We sell to cafés and dessert bars that keep syrup and thin sauce in slim rectangular fountain jars. Their staff ladle it now, so portions vary and the counter gets sticky. I'd like a hand pump with its own jar lid: one push of the palm, one 30 mL portion (within 3 mL), then it refills by itself in about a second. No drips between servings. Plan on 30,000 a year, and it has to cost us under $7 to make, packed.

The jar is 254 mm deep, 176 x 74 mm outside at the rim, with 22 mm corners and a 3 mm rim. Jars stand side by side at 90 mm centres under a shelf 180 mm above their rims. Staff slide a jar out to refill it, and its lid must then lift off with one hand. No more than 10 mm of syrup should be left that the pump can't reach. The syrup should come out at least 80 mm past one end of the jar, or past a long side, because counters differ. Pump and lid will also be sold separately, so they should join with the standard 38-400 neck thread. A normal push shouldn't take more than 120 N. People will lean on it with 200 N when the spout is clogged, and it must survive that.

Everything touching syrup has to be food grade. Staff strip the pump every night without tools and wash it by hand at about 45 °C. We're a moulding shop with some light metalwork. We have no unscrewing cores in our moulds and no machine for forming tube ends, so don't count on either.

**Design reasoning**

**Thirty millilitres under a low shelf**

The portion, the shelf and the push pull against each other. A piston pump hanging in the jar is the obvious start, and its bore settles most of the rest. With an 18 mm bore (254 mm²), 30 mL needs a 118 mm stroke. With a 28 mm bore (616 mm²) it needs only 49 mm, but the push grows. I allow 1.5 bar for thick syrup in the spout, an estimate to be tested. That alone is 92 N on 28 mm, and about 130 N with 33 N of spring at that stroke and 5 N of seal drag, over the 120 N limit.

I settle on 22.4 to 22.6 mm and a 77 mm stroke. The mean area under the seal's travel is 397 mm², so a stroke sweeps 30.5 mL. The top of the spout then stands 156 mm above the jar's rim with the plunger out. The 18 mm bore would add 41 mm of stroke and reach 197 mm, into the shelf.

Leaning on a clogged pump with 200 N gives 200 / 397 = 0.5 MPa, or 5 bar. The barrel is 25.4 mm outside, with about 1.4 mm of wall at its thinnest. Hoop stress is 0.5 x 22.6 / (2 x 1.4) = 4 MPa, which polypropylene, yielding at about 30 MPa, carries easily.

**Reaching the cup and the jar's floor**

A neck in the middle of the lid would leave the spout's opening only 53 mm past the lid's end. I move the neck 45.5 mm off centre, and the same spout, 144 mm from the pump's axis, clears the lid's end by 98 mm. The head turns freely in the barrel, so it can also serve over a long side.

The lid lies loose on the jar. Latches along the long sides would use up the gap between neighbours; a plain 2.5 mm skirt gives 81 mm of width, and 9 mm stays free. Small ribs under the roof stand on the rim and let air in as syrup leaves. The pump's flange rests on the neck, 16 mm above the jar's rim, and the inlet hangs 266 mm below the flange. That puts it 250 mm down, 4 mm off the floor.

**One tube for plunger and spout**

A separate spout on a plunger rod means another joint to seal and wash. One 304 stainless tube, 9.525 mm outside with a 0.9 mm wall, does both jobs, and saving that joint serves the cost. Its three bends share a 15 mm radius, so one die makes them. With no end former, the tip is closed in by a burnishing roller to a 4.7 mm hole, which helps hold syrup in the spout.

The polypropylene knob is moulded round the first bend, which keys it against sliding and turning. Crossed ribs carry its 35 mm pad in place of a thick cone. A 200 N push on the pad's edge bends the tube with 200 x 17.5 = 3,500 N mm. On a section modulus of 48 mm³ that is 73 MPa, against about 205 MPa where soft 304 yields. Slanting 14°, the push adds 48 N x 110 mm and makes it about 180 MPa, which still holds, but with little to spare.

The acetal piston is moulded on the lower end and fills a cross hole in the tube. The tube's end pushes on a shoulder inside it at 200 / 18.4 = 11 MPa.

**Sealing a moulded bore**

A long moulded bore needs draft, so the seal must follow a changing diameter. I keep the track almost parallel, 0.2 mm over 115 mm of length, on a core polished along its pull. A thin polyethylene flare presses outwards by 0.13 mm a side at the top of the stroke and 0.20 mm at the bottom. Pressure spreads it further. A silicone O-ring behind it, squeezed 20%, backs the flare and seals it to the piston. The seal snaps over a low bead, and two notches in the piston's flange let a thumb peel it off.

**Two valves and a spring**

The inlet is a bought 12.7 mm stainless ball on a cone. Four tabs in the cylinder limit its lift to 3 mm and keep it from being drawn out. For the outlet, a second ball would rely on its weight to sink through thick syrup. A silicone duckbill closes by its own stiffness, and it presses into the piston's nose by hand.

The return spring is 1.5 mm stainless wire, 19 mm outside, 28 active coils, 205 mm free, at 0.295 N/mm. Fitted at 140.5 mm it gives 19 N; pushed to 63.5 mm it gives 42 N. Thirty coils close solid at 45 mm, so it never gets there. A spring this slender bows. The piston's 40 mm nose guides its upper part, and the middle of the free part lies about 159 mm from the inlet, below the seal's lowest point at 172 mm.

**Two threads that don't interfere**

If one ring held both the pump to the lid and the head in the barrel, taking the pump off would release the spring. So there are two. A ribbed cap turns freely over the cylinder's flange and screws to the lid. A locking collar above it screws on the cylinder, guides the tube and takes the spring's load. A 12 mm clip on the tube meets the collar as the upper stop, and the knob's sleeve lands on it as the lower one.

Without unscrewing cores, an inside thread must strip off its core, so its ridge is shallow with sloping flanks. That serves the collar, but it would leave the cap short of a full 38-400 thread. The cap is therefore bought from a closure maker, with the full thread and a hole for the cylinder. Slides form the outside threads on cylinder and lid.

**Making and assembling 30,000**

That volume suits injection moulds, and polypropylene for cylinder, collar, knob, clip and lid keeps the material cheap. The duckbill is pressed shut in silicone and slit afterwards. The spring is coiled; ball and O-ring are bought in standard sizes, and the cap is bought with its hole.

The order matters at one point. The tube is bent, polished and tipped, and the knob moulded on. Then the locking collar must slide on before the piston is moulded, because nothing passes either end afterwards. Next come seal with O-ring, duckbill and clip, and the spring goes over the piston's nose. The ball is pushed past the cylinder's tabs and the cap dropped over its thread. Then cylinder and head are pushed together and locked by the collar.

**Check against the brief**

- Portion: the swept 30.5 mL lies within 27 to 33 mL, but some slips back before the ball seats, so weigh doses on samples before calling it met.
- Refill in about a second, and no drips: to be tested, the refill with thick syrup and the drips with the thinnest sauce.
- Normal push: 1.5 bar x 397 mm² = 60 N, plus 42 N of spring and about 5 N of drag, makes 107 N. To be tested, since the pressure is an estimate.
- Leaning with 200 N: barrel and tube hold by the sums above, the tube with little to spare when the push slants. The lid's 2.5 mm roof round the neck still has to be worked out, and the whole pump on its lid is to be tested. The sleeve first lands on a narrow ring of the collar, which I expect to bed in.
- Shelf: met, 156 mm against 180. Over the pad 33 mm stays free for the hand, which is tight and should be tried on a counter; if it pinches, the pad has to come down, with a shorter stroke in a wider bore.
- Jar spacing: met, 81 mm lid at 90 mm centres, with the spout over the end. A spout over a long side needs that side free of other jars.
- Syrup left: met, the inlet is 4 mm off the floor against 10 mm allowed.
- Reach: met, 98 mm past the near end of the lid against 80 mm, and more past a long side. Over the far end it barely clears.
- One-handed lid: missed, because it isn't safe yet. The loose lid lifts off with one hand once the jar is out from under the shelf, but a central push at the top of the stroke leaning more than about 14° sideways, or 16° towards the near end, can tip it. Before release the lid has to be held to the jar at its ends, in a way that the lifting hand can open. That has to be worked out on the jar itself: I know its rim, but not its side below, where a catch would grip. The jar needs a hold on the counter too, one that it slides out of: the pad stands 254 + 147 = 401 mm up, so an empty jar standing free tips from about 5° sideways (37 / 401), lid and all. The shape of that hold depends on the jar's foot and on what may be fixed to the counter. Both holds have to be tested with a slanting 200 N push, and the lid's makes its mould dearer.
- 38-400 thread: met on the lid's neck, 37.4 mm at 4.23 mm pitch, and on the bought cap. The cap's ridge is 35.3 mm across, like a usual closure's, and overlaps the neck's thread by (37.4 - 35.3) / 2 = 1.05 mm a side. A ridge that strips off our own cores would be 36 mm across and overlap by only 0.7 mm. I estimate that it would yield from 1.8 N m, against 1.3 N m from a usual hand, which is a small margin. The bought cap's hold on the lid still needs a test.
- Stripping without tools: threads, clip and snaps are drawn to open by hand, which wet hands have to prove on samples. The tube's bends and narrow tip need a flexible brush or a flush from the piston's end, also to be tried. The inlet ball can stay in for washing, or the washing brush pushes it out from the inlet. The collar stays on the tube and slides along it for washing.
- Food grade and 45 °C: the materials suit both; grades are to be confirmed with suppliers, and so is a food-grade grease for the O-ring.
- $7: not costed, and the moulds, the packing and the bought cap's price have to go into the costing. The single tube, the collar's stripped thread and common polypropylene serve it.

The first sample test is a hand slipping off the pad in thick syrup. I estimate that the inflow then drags the ball with up to 18 N, and that the wet tabs hold about 21 N. If the ball gets past, their nibs, which catch it by 0.6 mm a side, have to reach further in.

The model has neither hold yet: its lid lies loose, and nothing keeps the jar on the counter.

design.py (build123d, millimetres) builds the pieces and their assembly, and ends with product, the parts list, where each made piece names the folder of its shop programs. Its other words: bodies: what moves as one, the first standing still; joins: how the copies of a body hold; joints: a tree, each at 0 in the pose drawn; holds_by: the pair that keeps a setting, or hand, or load; lifted: off the floor for this move; flexible: thin and springy; stops: copies that meet at the end of a range; springs: their two ends; order: each copy with the way it comes from, and how far; show: about six seconds of the product at work; comes_out: pulls right out; beside: lies by the product; limbs: a latch, tab or flap that bends as part of its piece; yearly: how many are made in a year; spec: the ratings, loads, sizes and flows of such a product; lead: screwed in along its way; aside: pushed off its place meanwhile.

FILE: design.py
import math

from build123d import *


# General sizes; heights on the pump run from its inlet, with the plunger out
STROKE = 77  # 30 mL in this bore
PLAY = 0.2  # a side, where mouldings run on each other
DRAFT, CORE_DRAFT = 1, 0.55
FLANK = 30  # of the moulded threads
EDGE = 0.6  # radius of small edges and inside corners

# Cylinder
INLET_D, PICKUP_D, PICKUP_L, PICKUP_BLEND = 14.4, 12.7, 96, 2
BARREL_D, BARREL_Z = 25.4, 103
CYLINDER_L, WALL, FLANGE_D, FLANGE_Z = 285, 1.6, 34.8, 266  # the flange lies on the neck's rim
TOP_D, TOP_THREAD_D, TOP_PITCH, TOP_TURNS, TOP_THREAD_Z = 26.6, 29, 3, 2, 272.8  # the cap drops over this thread
BALL_D, BALL_LIFT, SEAT_ANGLE, SEAT_R = 12.7, 3, 30, 6
TABS, TAB_W, TAB_T, TAB_CATCH, TAB_RAMP = 4, 4, 2, 0.6, 30  # the ball snaps in and out past their nibs, which hold it against full suction
FOOT_Z, FOOT_DRAFT, LEDGE_R, LEDGE_W, LEDGE_Z = 103, 0.7, 7, 2.5, 109  # the bore narrows round the spring's foot
MOUTH_D, BORE, TRACK_Z = 22.6, 22.4, 168  # the seal's track is moulded almost parallel, from the mouth down to here
TAB_R = BALL_D / 2 + PLAY
THROAT_R = PICKUP_D / 2 - WALL
BALL_Z = PICKUP_L + BALL_D / 2 / math.sin(math.radians(SEAT_ANGLE)) - THROAT_R / math.tan(math.radians(SEAT_ANGLE))

# Lid
LID_L, LID_W, LID_H, LID_R, LID_EDGE, LID_DRAFT = 183, 81, 18, 24, 3, 1
LID_WALL = 2.5
SIDE_VENTS, END_VENTS, VENT_PITCH, VENT_L, VENT_T, VENT_H = 9, 3, 15, 7, 1.4, 3  # ribs that stand on the jar's rim and let air in
NECK_X, NECK_H, NECK_BORE, NECK_THREAD_Z, NECK_RIM_R, NECK_FOOT_R, NECK_BLEND = 45.5, 10.5, 31.2, 1.8, 0.4, 1, 2.5
NECK_D, NECK_THREAD_D, NECK_PITCH, NECK_TURNS = 34.8, 37.4, 4.23, 1.6  # 38-400 neck finish
PANEL_X, PANEL_L, PANEL_W, PANEL_R, PANEL_DEPTH = -51.5, 45, 56, 2, 0.4
SEAM_X, SEAM_L, SEAM_W, SEAM_H = 2, 60, 0.4, 0.1  # where the neck's slides meet the cavity and each other

# Cap
CAP_D, CAP_H, CAP_EDGE = 43.2, 12.5, 2.5
CAP_RIBS, CAP_RIB_W, CAP_RIB_H, CAP_RIB_FLANK = 60, 1.9, 0.5, 55
CAP_HOLE, CAP_BORE, CAP_THREAD_D, CAP_THREAD_Z, CAP_TURNS = 29.4, 37.7, 35.3, 2, 1.25  # full 38-400 thread, whose ridge just passes the cylinder's flange
CAP_Z = FLANGE_Z + 2 * WALL - CAP_H

# Locking collar
COLLAR_D, COLLAR_TOP_D, COLLAR_H = 36.4, 34, 17
FLUTES, FLUTE_Z, FLUTE_R, FLUTE_END_R, FLUTE_DEPTH, FLUTE_LEAN = 8, 4, 20, 2.5, 1.8, 2.5
COLLAR_ROOF, COLLAR_BORE, COLLAR_BORE_L, COLLAR_THREAD_D = 2, 29.3, 10, 27.8
GUIDE_D, GUIDE_L = 13.5, 6
COLLAR_Z = CYLINDER_L + COLLAR_ROOF - COLLAR_H

# Discharge tube: the straights after the elbow, and the three bends
TUBE_D, BEND_R = 9.525, 15
TUBE_WALL = 0.9
ARM_L, RISE_L, TIP_L = 58, 50.5, 0.5
BENDS = (90, -19, 75)
TUBE_BORE = TUBE_D - 2 * TUBE_WALL
TIP_R = 2.4  # the tube's own end is rolled in on this radius, which leaves a hole of 4.7

# Knob
SLEEVE_D, SLEEVE_IN, SLEEVE_OUT = 14, 4.5, 4.5
SLEEVE_END = (2.1, 0.3)  # width and depth of the chamfer that gives its ends draft
PAD_D, PAD_Z, PAD_RIM, PAD_CROWN = 35, 29.5, 2, 1
RIB_T, RIB_REACH, RIB_Z, RIB_R = 2, 16, 10, 40  # four ribs carry the pad
KNOB_Z = COLLAR_Z + COLLAR_H + STROKE

# Stop collar, piston, seal, valve and spring
STOP_L, STOP_D, STOP_MOUTH, STOP_JAW = 12, 12.7, 8, 3
CROWN_L, HUB_D, HUB_L, NOTCH_R = 2, 14, 12, 5  # two notches in the crown bare the seal's back for a thumb
KEY_D, KEY_Z, PASSAGE_D = 3.5, 4.5, 8.2  # cross hole in the tube, which the piston's plastic fills
GLAND_D, GLAND_L, GLAND_LEAD = 18.4, 2.1, 15  # the O-ring's seat is plain, so that it is moulded without a seam
BEAD_D, BEAD_LAND, BEAD_RAMP, WEB_PLAY = 19.2, 0.3, 30, 0.1  # above it the seal's web snaps over a bead, which is ramped both ways
SHOULDER_D, NOSE_D, NOSE_L, CHAMBER_D = 18, 15.8, 40, 12  # the spring bears on the shoulder and is guided by the nose
SEAL_L, SEAL_WEB, SEAL_GROOVE_D, SEAL_LEDGE, FLARE_T, FLARE_PRESS = 6.3, 2, 20.8, 0.5, 0.7, 0.1
ORING_BORE, ORING_CORD = 18, 1.5  # squeezed 20%
VALVE_FLANGE_D, VALVE_FLANGE_T, VALVE_BORE, VALVE_BODY_L, VALVE_L, VALVE_PRESS = 14.6, 2, 8, 9, 16, 0.45  # tight enough to seal against full suction
LUG_W, LUG_L, LUG_H, LUG_Z = 7, 2.5, 1.2, 2  # the valve's two lugs snap into windows in the nose
BILL_D, LIP_T, LIP_LAND, LIP_OPEN = 10, 0.8, 0.6, 12
SLIT_L, SLIT = 7.2, 0.01  # moulded shut and slit with a blade, so the lips touch
SPRING_D, SPRING_WIRE, SPRING_COILS, SPRING_FREE = 19, 1.5, 28, 205  # 19 N at rest, 42 N at full stroke
SHOULDER_DEPTH = CROWN_L + SEAL_L - 0.8  # depths on the piston run down from the tube's end
NOSE_DEPTH = SHOULDER_DEPTH + NOSE_L
RAMP_L = (BEAD_D - GLAND_D) / 2 / math.tan(math.radians(BEAD_RAMP))
BEAD_Z = RAMP_L - CROWN_L - SEAL_WEB  # the lower edge of its land
WINDOW_W, WINDOW_L, WINDOW_Z = LUG_W + 2 * PLAY, LUG_L + PLAY, LUG_Z + LUG_L / 2 - NOSE_DEPTH
STOP_Z = COLLAR_Z + COLLAR_H - GUIDE_L - STOP_L
TUBE_Z = STOP_Z - HUB_L
ORING_Z = TUBE_Z - CROWN_L - SEAL_WEB - GLAND_L / 2
VALVE_Z = TUBE_Z - NOSE_DEPTH
STRAIGHTS = (KNOB_Z + SLEEVE_IN - TUBE_Z, ARM_L, RISE_L, TIP_L)
SPRING_L = TUBE_Z - SHOULDER_DEPTH - LEDGE_Z

PUMP_AT, PUMP_YAW, PUMP_TILT, PUMP_ROLL = (-208.5, 68.5, 7.2), -1, 3.32, 10.16


def slope(length, angle=DRAFT):
    return length * math.tan(math.radians(angle))


def thread(wall_d, crest_d, pitch, z, turns):
    """A right-hand ridge that starts on +X at height z and runs out into the wall at both ends."""
    sunk = math.copysign(0.2, wall_d - crest_d)
    foot, land = wall_d / 2 + 2 * sunk, pitch / 8
    base = land + slope(abs(crest_d / 2 - foot), FLANK)

    def section(turn, crest):
        corners = [(foot, 0, -base), (crest + sunk / 4, 0, -land), (crest, 0, land), (foot, 0, base)]
        return Rot(Z=360 * turn) * Pos(Z=z + pitch * turn) * Face(Wire.make_polygon(corners))

    with BuildPart() as ridge:
        sweep(section(0, crest_d / 2), Helix(pitch, pitch * turns, crest_d / 2, (0, 0, z), mode=Mode.PRIVATE), is_frenet=True)
        for end, run_out in ((0, -0.05), (turns, 0.05)):
            loft([section(end, crest_d / 2), section(end + run_out, foot - sunk)])
    return ridge.part


def tube_path(*straights):
    """The tube's centre line: up from the origin, with a bend between each two straights."""
    with BuildLine(Plane.XZ) as path:
        edge = Line((0, 0), (0, straights[0]))
        for angle, length in zip(BENDS, straights[1:]):
            edge = JernArc(edge @ 1, edge % 1, BEND_R, -angle)
            edge = Line(edge @ 1, edge @ 1 + (edge % 1) * length)
    return path.wire()


def make_cylinder():
    seat_z = PICKUP_L + (SEAT_R - THROAT_R) / slope(1, SEAT_ANGLE)
    nib_r = BALL_D / 2 - TAB_CATCH
    nib_z, ramp = BALL_Z + BALL_LIFT + math.sqrt((BALL_D / 2) ** 2 - nib_r**2), (TAB_R - nib_r) / slope(1, TAB_RAMP)
    foot_r = BORE / 2 - slope(TRACK_Z - FOOT_Z, FOOT_DRAFT)
    pilot_r, pilot_z = CAP_HOLE / 2 - PLAY, CAP_Z + CAP_H
    with BuildPart() as cylinder:
        with BuildSketch(Plane.XZ) as section:
            Polygon((INLET_D / 2, 0), (PICKUP_D / 2, PICKUP_L), (BARREL_D / 2, BARREL_Z), (BARREL_D / 2, FLANGE_Z - 0.1),
                    (FLANGE_D / 2, FLANGE_Z), (FLANGE_D / 2, FLANGE_Z + WALL - 0.1), (pilot_r, FLANGE_Z + WALL),  # flange
                    (pilot_r, pilot_z), (TOP_D / 2, pilot_z + 1.5),  # pilot that centres the cap
                    (TOP_D / 2, CYLINDER_L), (MOUTH_D / 2 + 0.6, CYLINDER_L), (MOUTH_D / 2, CYLINDER_L - 2),  # lead-in for the seal
                    (BORE / 2, TRACK_Z), (foot_r, FOOT_Z), (SEAT_R, seat_z), (THROAT_R, PICKUP_L), (INLET_D / 2 - WALL, 0), align=None)
            fillet(section.vertices().sort_by_distance((PICKUP_D / 2, PICKUP_L))[0], PICKUP_BLEND)
        revolve(axis=Axis.Z)
        add(thread(TOP_D, TOP_THREAD_D, TOP_PITCH, TOP_THREAD_Z, TOP_TURNS))
        for k in range(TABS):  # springy tabs guide and stop the ball; the ledges between them carry the spring
            with BuildSketch(Plane.XZ.rotated((0, 0, 360 / TABS * k))):
                Polygon((TAB_R, seat_z), (TAB_R + TAB_T + 0.1, seat_z + 1), (TAB_R + TAB_T, nib_z + 0.4 + ramp), (TAB_R, nib_z + 0.4 + ramp),
                        (nib_r, nib_z + 0.4), (nib_r, nib_z), (TAB_R, nib_z - ramp), align=None)
            extrude(amount=TAB_W / 2, both=True)
            with BuildSketch(Plane.XZ.rotated((0, 0, 360 / TABS * (k + 0.5)))):
                Polygon((LEDGE_R - 0.1, seat_z + 0.5), (foot_r + 0.5, FOOT_Z), (foot_r + 0.5, LEDGE_Z), (LEDGE_R, LEDGE_Z), align=None)
            extrude(amount=LEDGE_W / 2, both=True)
    return cylinder.part


def make_cap():
    mouth, outside = CAP_BORE / 2 + slope(CAP_H), CAP_D / 2 + CAP_RIB_H + 0.1
    with BuildPart() as cap:
        with BuildSketch():
            Circle(CAP_D / 2)
            with PolarLocations(CAP_D / 2 - 0.1, CAP_RIBS):
                Trapezoid(CAP_RIB_W, CAP_RIB_H + 0.1, CAP_RIB_FLANK, rotation=-90, align=(Align.CENTER, Align.MIN))
        extrude(amount=CAP_H, taper=DRAFT)
        with BuildSketch(Plane.XZ) as section:
            Polygon((mouth, 0), (outside, 0), (outside, CAP_H), (CAP_HOLE / 2, CAP_H),
                    (CAP_HOLE / 2, CAP_H - WALL), (CAP_BORE / 2, CAP_H - WALL), align=None)
            fillet(section.vertices().group_by(Axis.X)[-1].sort_by(Axis.Y)[-1], CAP_EDGE)
            fillet(section.vertices().sort_by_distance((CAP_BORE / 2, CAP_H - WALL))[0], EDGE)
        revolve(axis=Axis.Z, mode=Mode.INTERSECT)
        add(thread(CAP_BORE + slope(CAP_H), CAP_THREAD_D, NECK_PITCH, CAP_THREAD_Z, CAP_TURNS))
    return cap.part


def make_collar():
    roof, hole, pilot = COLLAR_H - COLLAR_ROOF, TUBE_D / 2 + PLAY, TOP_D / 2 + PLAY
    below = TOP_PITCH / 4 + slope((TOP_THREAD_D - COLLAR_THREAD_D) / 2, FLANK) + 0.03  # its ridge bears under the cylinder's
    with BuildPart() as collar:
        with BuildSketch(Plane.XZ) as section:
            Polygon((COLLAR_BORE / 2 + slope(COLLAR_BORE_L), 0), (COLLAR_D / 2 + slope(FLUTE_Z), 0), (COLLAR_D / 2, FLUTE_Z), (COLLAR_TOP_D / 2, COLLAR_H),
                    (hole, COLLAR_H), (hole + slope(GUIDE_L), COLLAR_H - GUIDE_L), (GUIDE_D / 2, COLLAR_H - GUIDE_L), (GUIDE_D / 2 + 0.1, roof),  # guide
                    (pilot, roof), (pilot + 0.1, COLLAR_BORE_L + 1), (COLLAR_BORE / 2, COLLAR_BORE_L), align=None)
            fillet(section.vertices().group_by(Axis.Y)[-1].sort_by(Axis.X)[-1], EDGE)
            fillet(section.vertices().sort_by_distance((GUIDE_D / 2, roof))[0], EDGE)
        revolve(axis=Axis.Z)
        with BuildPart(mode=Mode.PRIVATE) as flute:
            Cylinder(FLUTE_R, COLLAR_H, align=(Align.MIN, Align.CENTER, Align.MIN))
            fillet(flute.edges().group_by(Axis.Z)[0], FLUTE_END_R)
        with Locations((0, 0, FLUTE_Z)), PolarLocations(COLLAR_D / 2 - FLUTE_DEPTH, FLUTES):
            add(flute, rotation=(0, -FLUTE_LEAN, 0), mode=Mode.SUBTRACT)
        add(thread(COLLAR_BORE + slope(COLLAR_BORE_L), COLLAR_THREAD_D, TOP_PITCH, TOP_THREAD_Z - COLLAR_Z - below, TOP_TURNS))
    return collar.part


def make_tube(tip_l=None):
    """With tip_l, the tube as bent: it runs on straight for that length, and its end is not yet rolled in."""
    path = tube_path(*STRAIGHTS[:-1], TIP_L + (tip_l or 0))
    with BuildPart() as tube:
        with BuildSketch():
            Circle(TUBE_D / 2)
            Circle(TUBE_BORE / 2, mode=Mode.SUBTRACT)
        sweep(path=path)
        with Locations(Plane.YZ * Pos(0, KEY_Z)):
            Hole(KEY_D / 2, TUBE_D)
        if tip_l is None:
            with BuildSketch(Plane(path @ 1, x_dir=(0, 1, 0), z_dir=Vector(0, 1, 0).cross(path % 1))):
                with Locations((TUBE_D / 2 - TIP_R, 0)):
                    Circle(TIP_R)
                    Circle(TIP_R - TUBE_WALL, mode=Mode.SUBTRACT)
                    Rectangle(TIP_R, TIP_R, align=Align.MIN, mode=Mode.INTERSECT)
            revolve(axis=Axis(path @ 1, path % 1))
    return tube.part


def make_knob():
    path = tube_path(SLEEVE_IN, SLEEVE_OUT)
    with BuildPart() as knob:
        with BuildSketch(Plane.XZ) as pad:
            with BuildLine():
                rim = Polyline((0, PAD_Z + PAD_RIM + PAD_CROWN), (0, PAD_Z - 0.5), (PAD_D / 2, PAD_Z), (PAD_D / 2, PAD_Z + PAD_RIM))
                TangentArc(rim @ 0, rim @ 1, tangent=(1, 0))
            make_face()
            fillet(pad.vertices().group_by(Axis.X)[-1], EDGE)
        revolve(axis=Axis.Z)
        with BuildPart(mode=Mode.PRIVATE) as flare:
            with BuildSketch(Plane.XZ):
                with BuildLine():
                    Polyline((TUBE_D / 2, RIB_Z), (0, RIB_Z), (0, PAD_Z + 0.5), (RIB_REACH, PAD_Z + 0.5))
                    RadiusArc((TUBE_D / 2, RIB_Z), (RIB_REACH, PAD_Z + 0.5), RIB_R)
                make_face()
            revolve(axis=Axis.Z)
            with BuildSketch():  # only crossed ribs are left of the flare
                Rectangle(PAD_D, RIB_T)
                for side in (0, 180):
                    Trapezoid(RIB_T + slope(PAD_D), PAD_D / 2, 90 - DRAFT, rotation=side, align=(Align.CENTER, Align.MIN))
            extrude(amount=2 * PAD_Z, mode=Mode.INTERSECT)
        add(flare)
        with BuildPart() as sleeve:
            with BuildSketch():
                Circle(SLEEVE_D / 2)
            sweep(path=path)
            for place in (path @ 0, path @ 1):
                end = sleeve.faces().filter_by(GeomType.PLANE).sort_by_distance(place)[0]
                chamfer(end.edges(), *SLEEVE_END, reference=end)
        with BuildSketch():
            Circle(TUBE_D / 2)
        sweep(path=path, mode=Mode.SUBTRACT)
    return knob.part


def make_stop_collar():
    with BuildPart() as clip:
        with BuildSketch():
            Circle(STOP_D / 2)
            Circle(TUBE_D / 2, mode=Mode.SUBTRACT)
            Polygon((0, -STOP_MOUTH / 2), (STOP_JAW, -STOP_MOUTH / 2), (STOP_D / 2, -STOP_D / 2), (STOP_D / 2, STOP_D / 2),
                    (STOP_JAW, STOP_MOUTH / 2), (0, STOP_MOUTH / 2), align=None, mode=Mode.SUBTRACT)
        extrude(amount=STOP_L, taper=CORE_DRAFT)
    return clip.part


def make_piston():
    crown, gland, bead, room = BORE / 2 - PLAY, GLAND_D / 2, BEAD_D / 2, CHAMBER_D / 2
    web_z, nose = -CROWN_L - SEAL_WEB, NOSE_D / 2 - slope(NOSE_L, CORE_DRAFT)
    lead_z = (gland - SHOULDER_D / 2) / slope(1, GLAND_LEAD) - SHOULDER_DEPTH
    with BuildPart() as piston:
        with BuildSketch(Plane.XZ) as section:
            Polygon((room + 0.3, -NOSE_DEPTH), (nose - 0.3, -NOSE_DEPTH), (nose, 1 - NOSE_DEPTH),  # nose
                    (NOSE_D / 2, -SHOULDER_DEPTH), (SHOULDER_D / 2, -SHOULDER_DEPTH),  # the spring's seat
                    (gland, lead_z), (gland, web_z),  # the O-ring's seat
                    (bead, BEAD_Z), (bead, BEAD_Z + BEAD_LAND), (gland, BEAD_Z + BEAD_LAND + RAMP_L), (gland, -CROWN_L),  # bead
                    (crown, -CROWN_L), (crown, -0.2), (HUB_D / 2, 0),  # crown
                    (HUB_D / 2, HUB_L - 0.1), (TUBE_BORE / 2, HUB_L), (TUBE_BORE / 2, 0), (PASSAGE_D / 2, 0),  # hub
                    (room - slope(NOSE_DEPTH, CORE_DRAFT), -CROWN_L), (room, 0.8 - NOSE_DEPTH), align=None)  # valve's chamber
            fillet(section.vertices().sort_by_distance((HUB_D / 2, 0))[0], EDGE)
        revolve(axis=Axis.Z)
        with BuildSketch(), PolarLocations(bead + 0.1 + NOTCH_R, 2, 90):
            Circle(NOTCH_R)
        extrude(amount=-CROWN_L, mode=Mode.SUBTRACT)
        with BuildSketch(Plane.XZ), Locations((0, WINDOW_Z)):
            Rectangle(WINDOW_W, WINDOW_L)
        extrude(amount=NOSE_D, both=True, mode=Mode.SUBTRACT)
        add(make_tube(), mode=Mode.SUBTRACT)
    return piston.part


def make_seal():
    heel, lip, groove = BORE / 2 - PLAY, MOUTH_D / 2 + FLARE_PRESS, SEAL_GROOVE_D / 2
    hook, hole, web_z = GLAND_D / 2 + WEB_PLAY, BEAD_D / 2 + WEB_PLAY, SEAL_L - SEAL_WEB
    ramp_z, ledge_z = web_z + RAMP_L + BEAD_LAND, web_z - GLAND_L
    with BuildPart() as seal:
        with BuildSketch(Plane.XZ):
            Polygon((lip - FLARE_T, 0), (lip, 0), (heel, SEAL_L),  # flare
                    (hook, SEAL_L), (hook, ramp_z + RAMP_L), (hole, ramp_z), (hole, web_z), (groove - slope(GLAND_L), web_z),  # the web hooks behind the piston's bead
                    (groove, ledge_z + 0.3), (groove - SEAL_LEDGE, ledge_z), (groove - SEAL_LEDGE + 0.1, ledge_z - 0.6), align=None)  # the ledge keeps the O-ring in
        revolve(axis=Axis.Z)
    return seal.part


def make_valve(slit=True):
    body, flange, foot = CHAMBER_D / 2 + VALVE_PRESS, VALVE_FLANGE_D / 2, -VALVE_FLANGE_T
    with BuildPart() as valve:
        with BuildSketch(Plane.XZ):
            Polygon((0, foot), (flange, foot), (flange, 0), (body, 0), (body, VALVE_BODY_L - 1.5),
                    (BILL_D / 2, VALVE_BODY_L), (BILL_D / 2 - slope(VALVE_L), VALVE_L), (0, VALVE_L), align=None)
        revolve(axis=Axis.Z)
        with BuildPart(), Locations((0, 0, LUG_Z + LUG_L / 2)):  # the lugs, with their lead-ins
            Cone(CHAMBER_D / 2 + LUG_H, CHAMBER_D / 2, LUG_L)
            Box(LUG_W, NOSE_D, LUG_L, mode=Mode.INTERSECT)
        with BuildSketch(Plane.YZ):  # the flanks of the two lips
            Polygon((BILL_D / 2 + 0.1, VALVE_BODY_L), (BILL_D / 2 + 0.1, VALVE_L), (LIP_T, VALVE_L), align=None)
            mirror(about=Plane.YZ)
        extrude(amount=BILL_D, both=True, mode=Mode.SUBTRACT)
        with BuildPart(mode=Mode.SUBTRACT):  # the passage narrows to the lips
            with BuildSketch(Plane.XY.offset(foot)):
                Circle(VALVE_BORE / 2)
            extrude(amount=VALVE_L - foot, taper=DRAFT)
            with BuildSketch(Plane.YZ):
                Polygon((0, foot), (VALVE_BORE / 2 + 0.1, foot), (VALVE_BORE / 2 + 0.1, VALVE_BODY_L - 0.5),
                        (0.15, VALVE_L - LIP_LAND), (0, VALVE_L - LIP_LAND), align=None)
                mirror(about=Plane.YZ)
            extrude(amount=BILL_D, both=True, mode=Mode.INTERSECT)
        if slit:
            with Locations((0, 0, VALVE_L)):
                Box(SLIT_L, SLIT, 4 * LIP_LAND, mode=Mode.SUBTRACT)
    return valve.part


def make_spring():
    with BuildPart() as spring:
        with BuildSketch():
            Circle(SPRING_D / 2)
            Circle(SPRING_D / 2 - SPRING_WIRE, mode=Mode.SUBTRACT)
        extrude(amount=SPRING_L)
    return spring.part


def make_ball():
    with BuildPart() as ball:
        Sphere(BALL_D / 2)
    return ball.part


def make_oring():
    with BuildPart() as ring:
        Torus((ORING_BORE + ORING_CORD) / 2, ORING_CORD / 2)
    return ring.part

def make_lid():
    under, top = LID_H - LID_WALL, LID_H + NECK_H
    with BuildPart() as lid:
        with BuildSketch():
            RectangleRounded(LID_L, LID_W, LID_R)
        extrude(amount=LID_H, taper=LID_DRAFT)
        fillet(lid.edges().group_by(Axis.Z)[-1], LID_EDGE)
        with BuildPart(mode=Mode.SUBTRACT) as room:
            with BuildSketch():
                RectangleRounded(LID_L - 2 * LID_WALL, LID_W - 2 * LID_WALL, LID_R - LID_WALL)
            extrude(amount=under, taper=LID_DRAFT)
            fillet(room.edges().group_by(Axis.Z)[-1], LID_EDGE - LID_WALL)
        with BuildSketch(Plane.XY.offset(under)):
            with GridLocations(VENT_PITCH, LID_W - LID_WALL - VENT_L, SIDE_VENTS, 2):
                Rectangle(VENT_T, VENT_L)
            with GridLocations(LID_L - LID_WALL - VENT_L, VENT_PITCH, 2, END_VENTS):
                Rectangle(VENT_L, VENT_T)
        extrude(amount=-VENT_H, taper=DRAFT)
        with BuildSketch(Plane.XY.offset(LID_H)), Locations((PANEL_X, 0)):
            RectangleRounded(PANEL_L, PANEL_W, PANEL_R)
        extrude(amount=-PANEL_DEPTH, mode=Mode.SUBTRACT)
        with BuildSketch(Plane.XY.offset(LID_H)), Locations((SEAM_X, 0)):
            Rectangle(SEAM_W, SEAM_L)
            Rectangle(NECK_X - SEAM_X, SEAM_W, align=(Align.MIN, Align.CENTER))
        extrude(amount=SEAM_H)
        with Locations((NECK_X, 0)):
            Hole(NECK_D / 2, top)
        with BuildPart(mode=Mode.PRIVATE) as neck:
            with BuildSketch(Plane.XZ) as section:
                Polygon((NECK_BORE / 2 + slope(top - under), under), (NECK_D / 2 + NECK_BLEND + 1, under), (NECK_D / 2 + NECK_BLEND + 1, LID_H),
                        (NECK_D / 2, LID_H), (NECK_D / 2, top), (NECK_BORE / 2, top), align=None)
                fillet(section.vertices().sort_by_distance((NECK_D / 2, LID_H))[0], NECK_BLEND)
                fillet(section.vertices().group_by(Axis.Y)[-1], NECK_RIM_R)
                fillet(section.vertices().group_by(Axis.Y)[0].sort_by(Axis.X)[0], NECK_FOOT_R)
            revolve(axis=Axis.Z)
            add(thread(NECK_D, NECK_THREAD_D, NECK_PITCH, LID_H + NECK_THREAD_Z, NECK_TURNS), rotation=(0, 0, 180))
        with Locations((NECK_X, 0)):
            add(neck)
    return lid.part


pump = Pos(PUMP_AT) * Rot(Z=PUMP_YAW) * Rot(Y=90 - PUMP_TILT) * Rot(Z=PUMP_ROLL - 90)
tip = pump * Pos(Z=TUBE_Z) * Pos(tube_path(*STRAIGHTS) @ 1) * Rot(Y=sum(BENDS))
UP = Plane(pump).z_dir


def on_axis(z):
    return (pump * Pos(Z=z)).position


if __name__ == "__main__":
    assembly = Compound(children=[
        pump * make_cylinder(),  # Cylinder
        pump * Pos(Z=BALL_Z) * make_ball(),  # Inlet ball
        pump * Pos(Z=LEDGE_Z) * make_spring(),  # Spring
        pump * Pos(Z=CAP_Z) * make_cap(),  # Cap
        pump * Pos(Z=COLLAR_Z) * make_collar(),  # Locking collar
        pump * Pos(Z=TUBE_Z) * make_tube(),  # Discharge tube
        pump * Pos(Z=KNOB_Z) * make_knob(),  # Knob
        pump * Pos(Z=STOP_Z) * make_stop_collar(),  # Stop collar
        pump * Pos(Z=TUBE_Z) * make_piston(),  # Piston
        pump * Pos(Z=TUBE_Z - CROWN_L - SEAL_L) * make_seal(),  # Flared seal
        pump * Pos(Z=ORING_Z) * make_oring(),  # O-ring
        pump * Pos(Z=VALVE_Z) * make_valve(),  # Pinch valve
        Location() * make_lid(),  # Lid
    ])

portion = [  # out through the lips, then in past the ball
    {"move": {"back lip": LIP_OPEN, "front lip": LIP_OPEN}, "seconds": 0.1},
    {"move": {"plunger.slide": STROKE}, "seconds": 1.2},
    {"move": {"back lip": 0, "front lip": 0, "inlet": BALL_LIFT}, "seconds": 0.2},
    {"move": {"plunger.slide": 0}, "seconds": 0.8},
    {"move": {"inlet": 0}, "seconds": 0.1},
]
both_open = {"inlet": BALL_LIFT, "back lip": LIP_OPEN, "front lip": LIP_OPEN}

product = {
    "name": "Syrup pump with jar lid",
    "yearly": 30000,
    "pieces": {
        "Cylinder": {"folder": "cylinder", "material": "PP", "finish": "#8f9192 plastic"},
        "Cap": {"bought": "CAP 38-400", "material": "PP", "finish": "black plastic"},  # from a closure maker, with a hole for the cylinder
        "Locking collar": {"folder": "locking_collar", "material": "PP", "finish": "black plastic"},
        "Discharge tube": {"folder": "discharge_tube", "material": "stainless steel 304", "finish": "polished stainless steel"},
        "Knob": {"folder": "knob", "material": "PP", "finish": "black plastic"},
        "Stop collar": {"folder": "stop_collar", "material": "PP", "finish": "grey plastic"},
        "Piston": {"folder": "piston", "material": "acetal (POM)", "finish": "white plastic"},
        "Flared seal": {"folder": "flared_seal", "material": "LDPE", "finish": "white plastic", "flexible": True},
        "Pinch valve": {"folder": "pinch_valve", "material": "silicone", "finish": "white rubber"},  # food grade, 60 Shore A
        "Spring": {"folder": "spring", "material": "stainless steel 304", "finish": "stainless steel"},
        "Lid": {"folder": "lid", "material": "PP", "finish": "black plastic"},
        "Inlet ball": {"bought": f"BALL {BALL_D}", "material": "stainless steel 316", "finish": "stainless steel"},
        "O-ring": {"bought": f"ORING {ORING_BORE}x{ORING_CORD}", "material": "silicone"},  # food grade, 50 Shore A, greased
    },
    "bodies": {
        "cylinder": ["Cylinder-1"],
        "cap": ["Cap-1"],
        "collar": ["Locking collar-1"],
        "ball": ["Inlet ball-1"],
        "head": ["Discharge tube-1", "Knob-1", "Stop collar-1", "Piston-1", "Flared seal-1", "O-ring-1", "Pinch valve-1"],
    },
    "joins": [
        ["Knob-1", "Discharge tube-1", "overmould"],  # keyed by the bend
        ["Piston-1", "Discharge tube-1", "overmould"],  # keyed through the cross hole
        ["Stop collar-1", "Discharge tube-1", "snap"],  # it may slide along the tube, and the bore keeps it from coming off
        ["Inlet ball-1", "Cylinder-1", "snap"],  # captive under the tabs' nibs, but free to lift
        ["O-ring-1", "Flared seal-1", "snap"],  # behind the ledge
        ["Flared seal-1", "Piston-1", "snap"],  # its web stretches over the bead
        ["Pinch valve-1", "Piston-1", "snap"],  # the lugs hold it, and the band above them seals
    ],
    "joints": [
        {"name": "plunger", "type": "turn-slide", "on": "cylinder", "moves": "head", "at": on_axis(COLLAR_Z), "axis": -UP, "range": [0, STROKE], "lifted": True},
        # The ball also rolls and has side play between the tabs
        {"name": "inlet", "type": "slide", "on": "cylinder", "moves": "ball", "at": on_axis(BALL_Z), "axis": UP, "range": [0, BALL_LIFT], "holds_by": "load"},
        {"name": "cap", "type": "hinge", "on": "cylinder", "moves": "cap", "at": on_axis(FLANGE_Z + WALL), "axis": UP},
        {"name": "collar", "type": "screw", "on": "cylinder", "moves": "collar", "at": on_axis(TOP_THREAD_Z), "axis": UP, "pitch": TOP_PITCH, "range": [0, 1080], "comes_out": True},
    ],
    "stops": [
        {"joint": "plunger.slide", "at": 0, "between": ["Stop collar-1", "Locking collar-1"]},
        {"joint": "plunger.slide", "at": STROKE, "between": ["Knob-1", "Locking collar-1"]},
        {"joint": "inlet", "at": 0, "between": ["Inlet ball-1", "Cylinder-1"]},
        {"joint": "inlet", "at": BALL_LIFT, "between": ["Inlet ball-1", "Cylinder-1"]},
        {"joint": "collar", "at": 0, "between": ["Locking collar-1", "Cylinder-1"]},
    ],
    "limbs": [
        {"name": name, "of": "Pinch valve-1", "box": [[-BILL_D, min(0, side * BILL_D), VALVE_BODY_L], [BILL_D, max(0, side * BILL_D), VALVE_L + 1]],
         "at": on_axis(VALVE_Z + VALVE_BODY_L) + Plane(pump).y_dir * side * VALVE_BORE / 2, "axis": Plane(pump).x_dir * -side, "range": [0, LIP_OPEN]}
        for name, side in (("back lip", 1), ("front lip", -1))
    ],
    "springs": [{"copy": "Spring-1", "from": ["cylinder", on_axis(LEDGE_Z)], "to": ["head", on_axis(LEDGE_Z + SPRING_L)]}],
    "order": [
        {"put": ["Discharge tube-1"]},
        {"put": ["Knob-1"], "from": UP, "travel": 40},  # moulded in place
        {"put": ["Locking collar-1"], "from": -UP, "travel": 40},
        {"put": ["Piston-1"], "from": -UP, "travel": 20},  # moulded in place, with the collar slid up to the knob
        {"group": "seal", "steps": [{"put": ["Flared seal-1"]}, {"put": ["O-ring-1"], "from": -UP, "travel": 10}]},
        {"put": ["@seal"], "from": -UP, "travel": 60},
        {"put": ["Pinch valve-1"], "from": -UP, "travel": 20},
        {"put": ["Stop collar-1"], "from": -Plane(pump).x_dir, "travel": 20, "aside": {"Locking collar-1": UP * 40}},
        {"put": ["Spring-1"], "from": -UP, "travel": 60},
        {"group": "barrel", "steps": [
            {"put": ["Cylinder-1"]},
            {"put": ["Inlet ball-1"], "from": UP, "travel": 200},
            {"put": ["Cap-1"], "from": UP, "travel": 40},
        ]},
        {"put": ["@barrel"], "from": -UP, "travel": 200, "lead": TOP_PITCH, "at": on_axis(TOP_THREAD_Z)},  # pushed on straight; the collar then takes three turns
        {"put": ["Lid-1"], "from": [0, -1, 0], "travel": 50},
    ],
    "show": [{"move": {"plunger.turn": 30}, "seconds": 0.6}, *portion, *portion, {"move": {"plunger.turn": 0}, "seconds": 0.6}],
    "spec": {
        "size": [409, None, None],
        "loads": [{"on": "Knob-1", "newtons": 200, "way": -UP, "at": on_axis(KNOB_Z + PAD_Z + PAD_RIM + PAD_CROWN)}, {"in": "Cylinder-1", "bar": 5}],  # a full push on a blocked spout
        "flows": [{"of": "syrup", "bar": 5, "in": on_axis(10), "out": (tip * Pos(Z=-3)).position, "bore": 2, "open": both_open, "shut": both_open | shut}
                  for shut in ({"inlet": 0}, {"back lip": 0, "front lip": 0})],
    },
    "beside": ["Lid-1"],
}
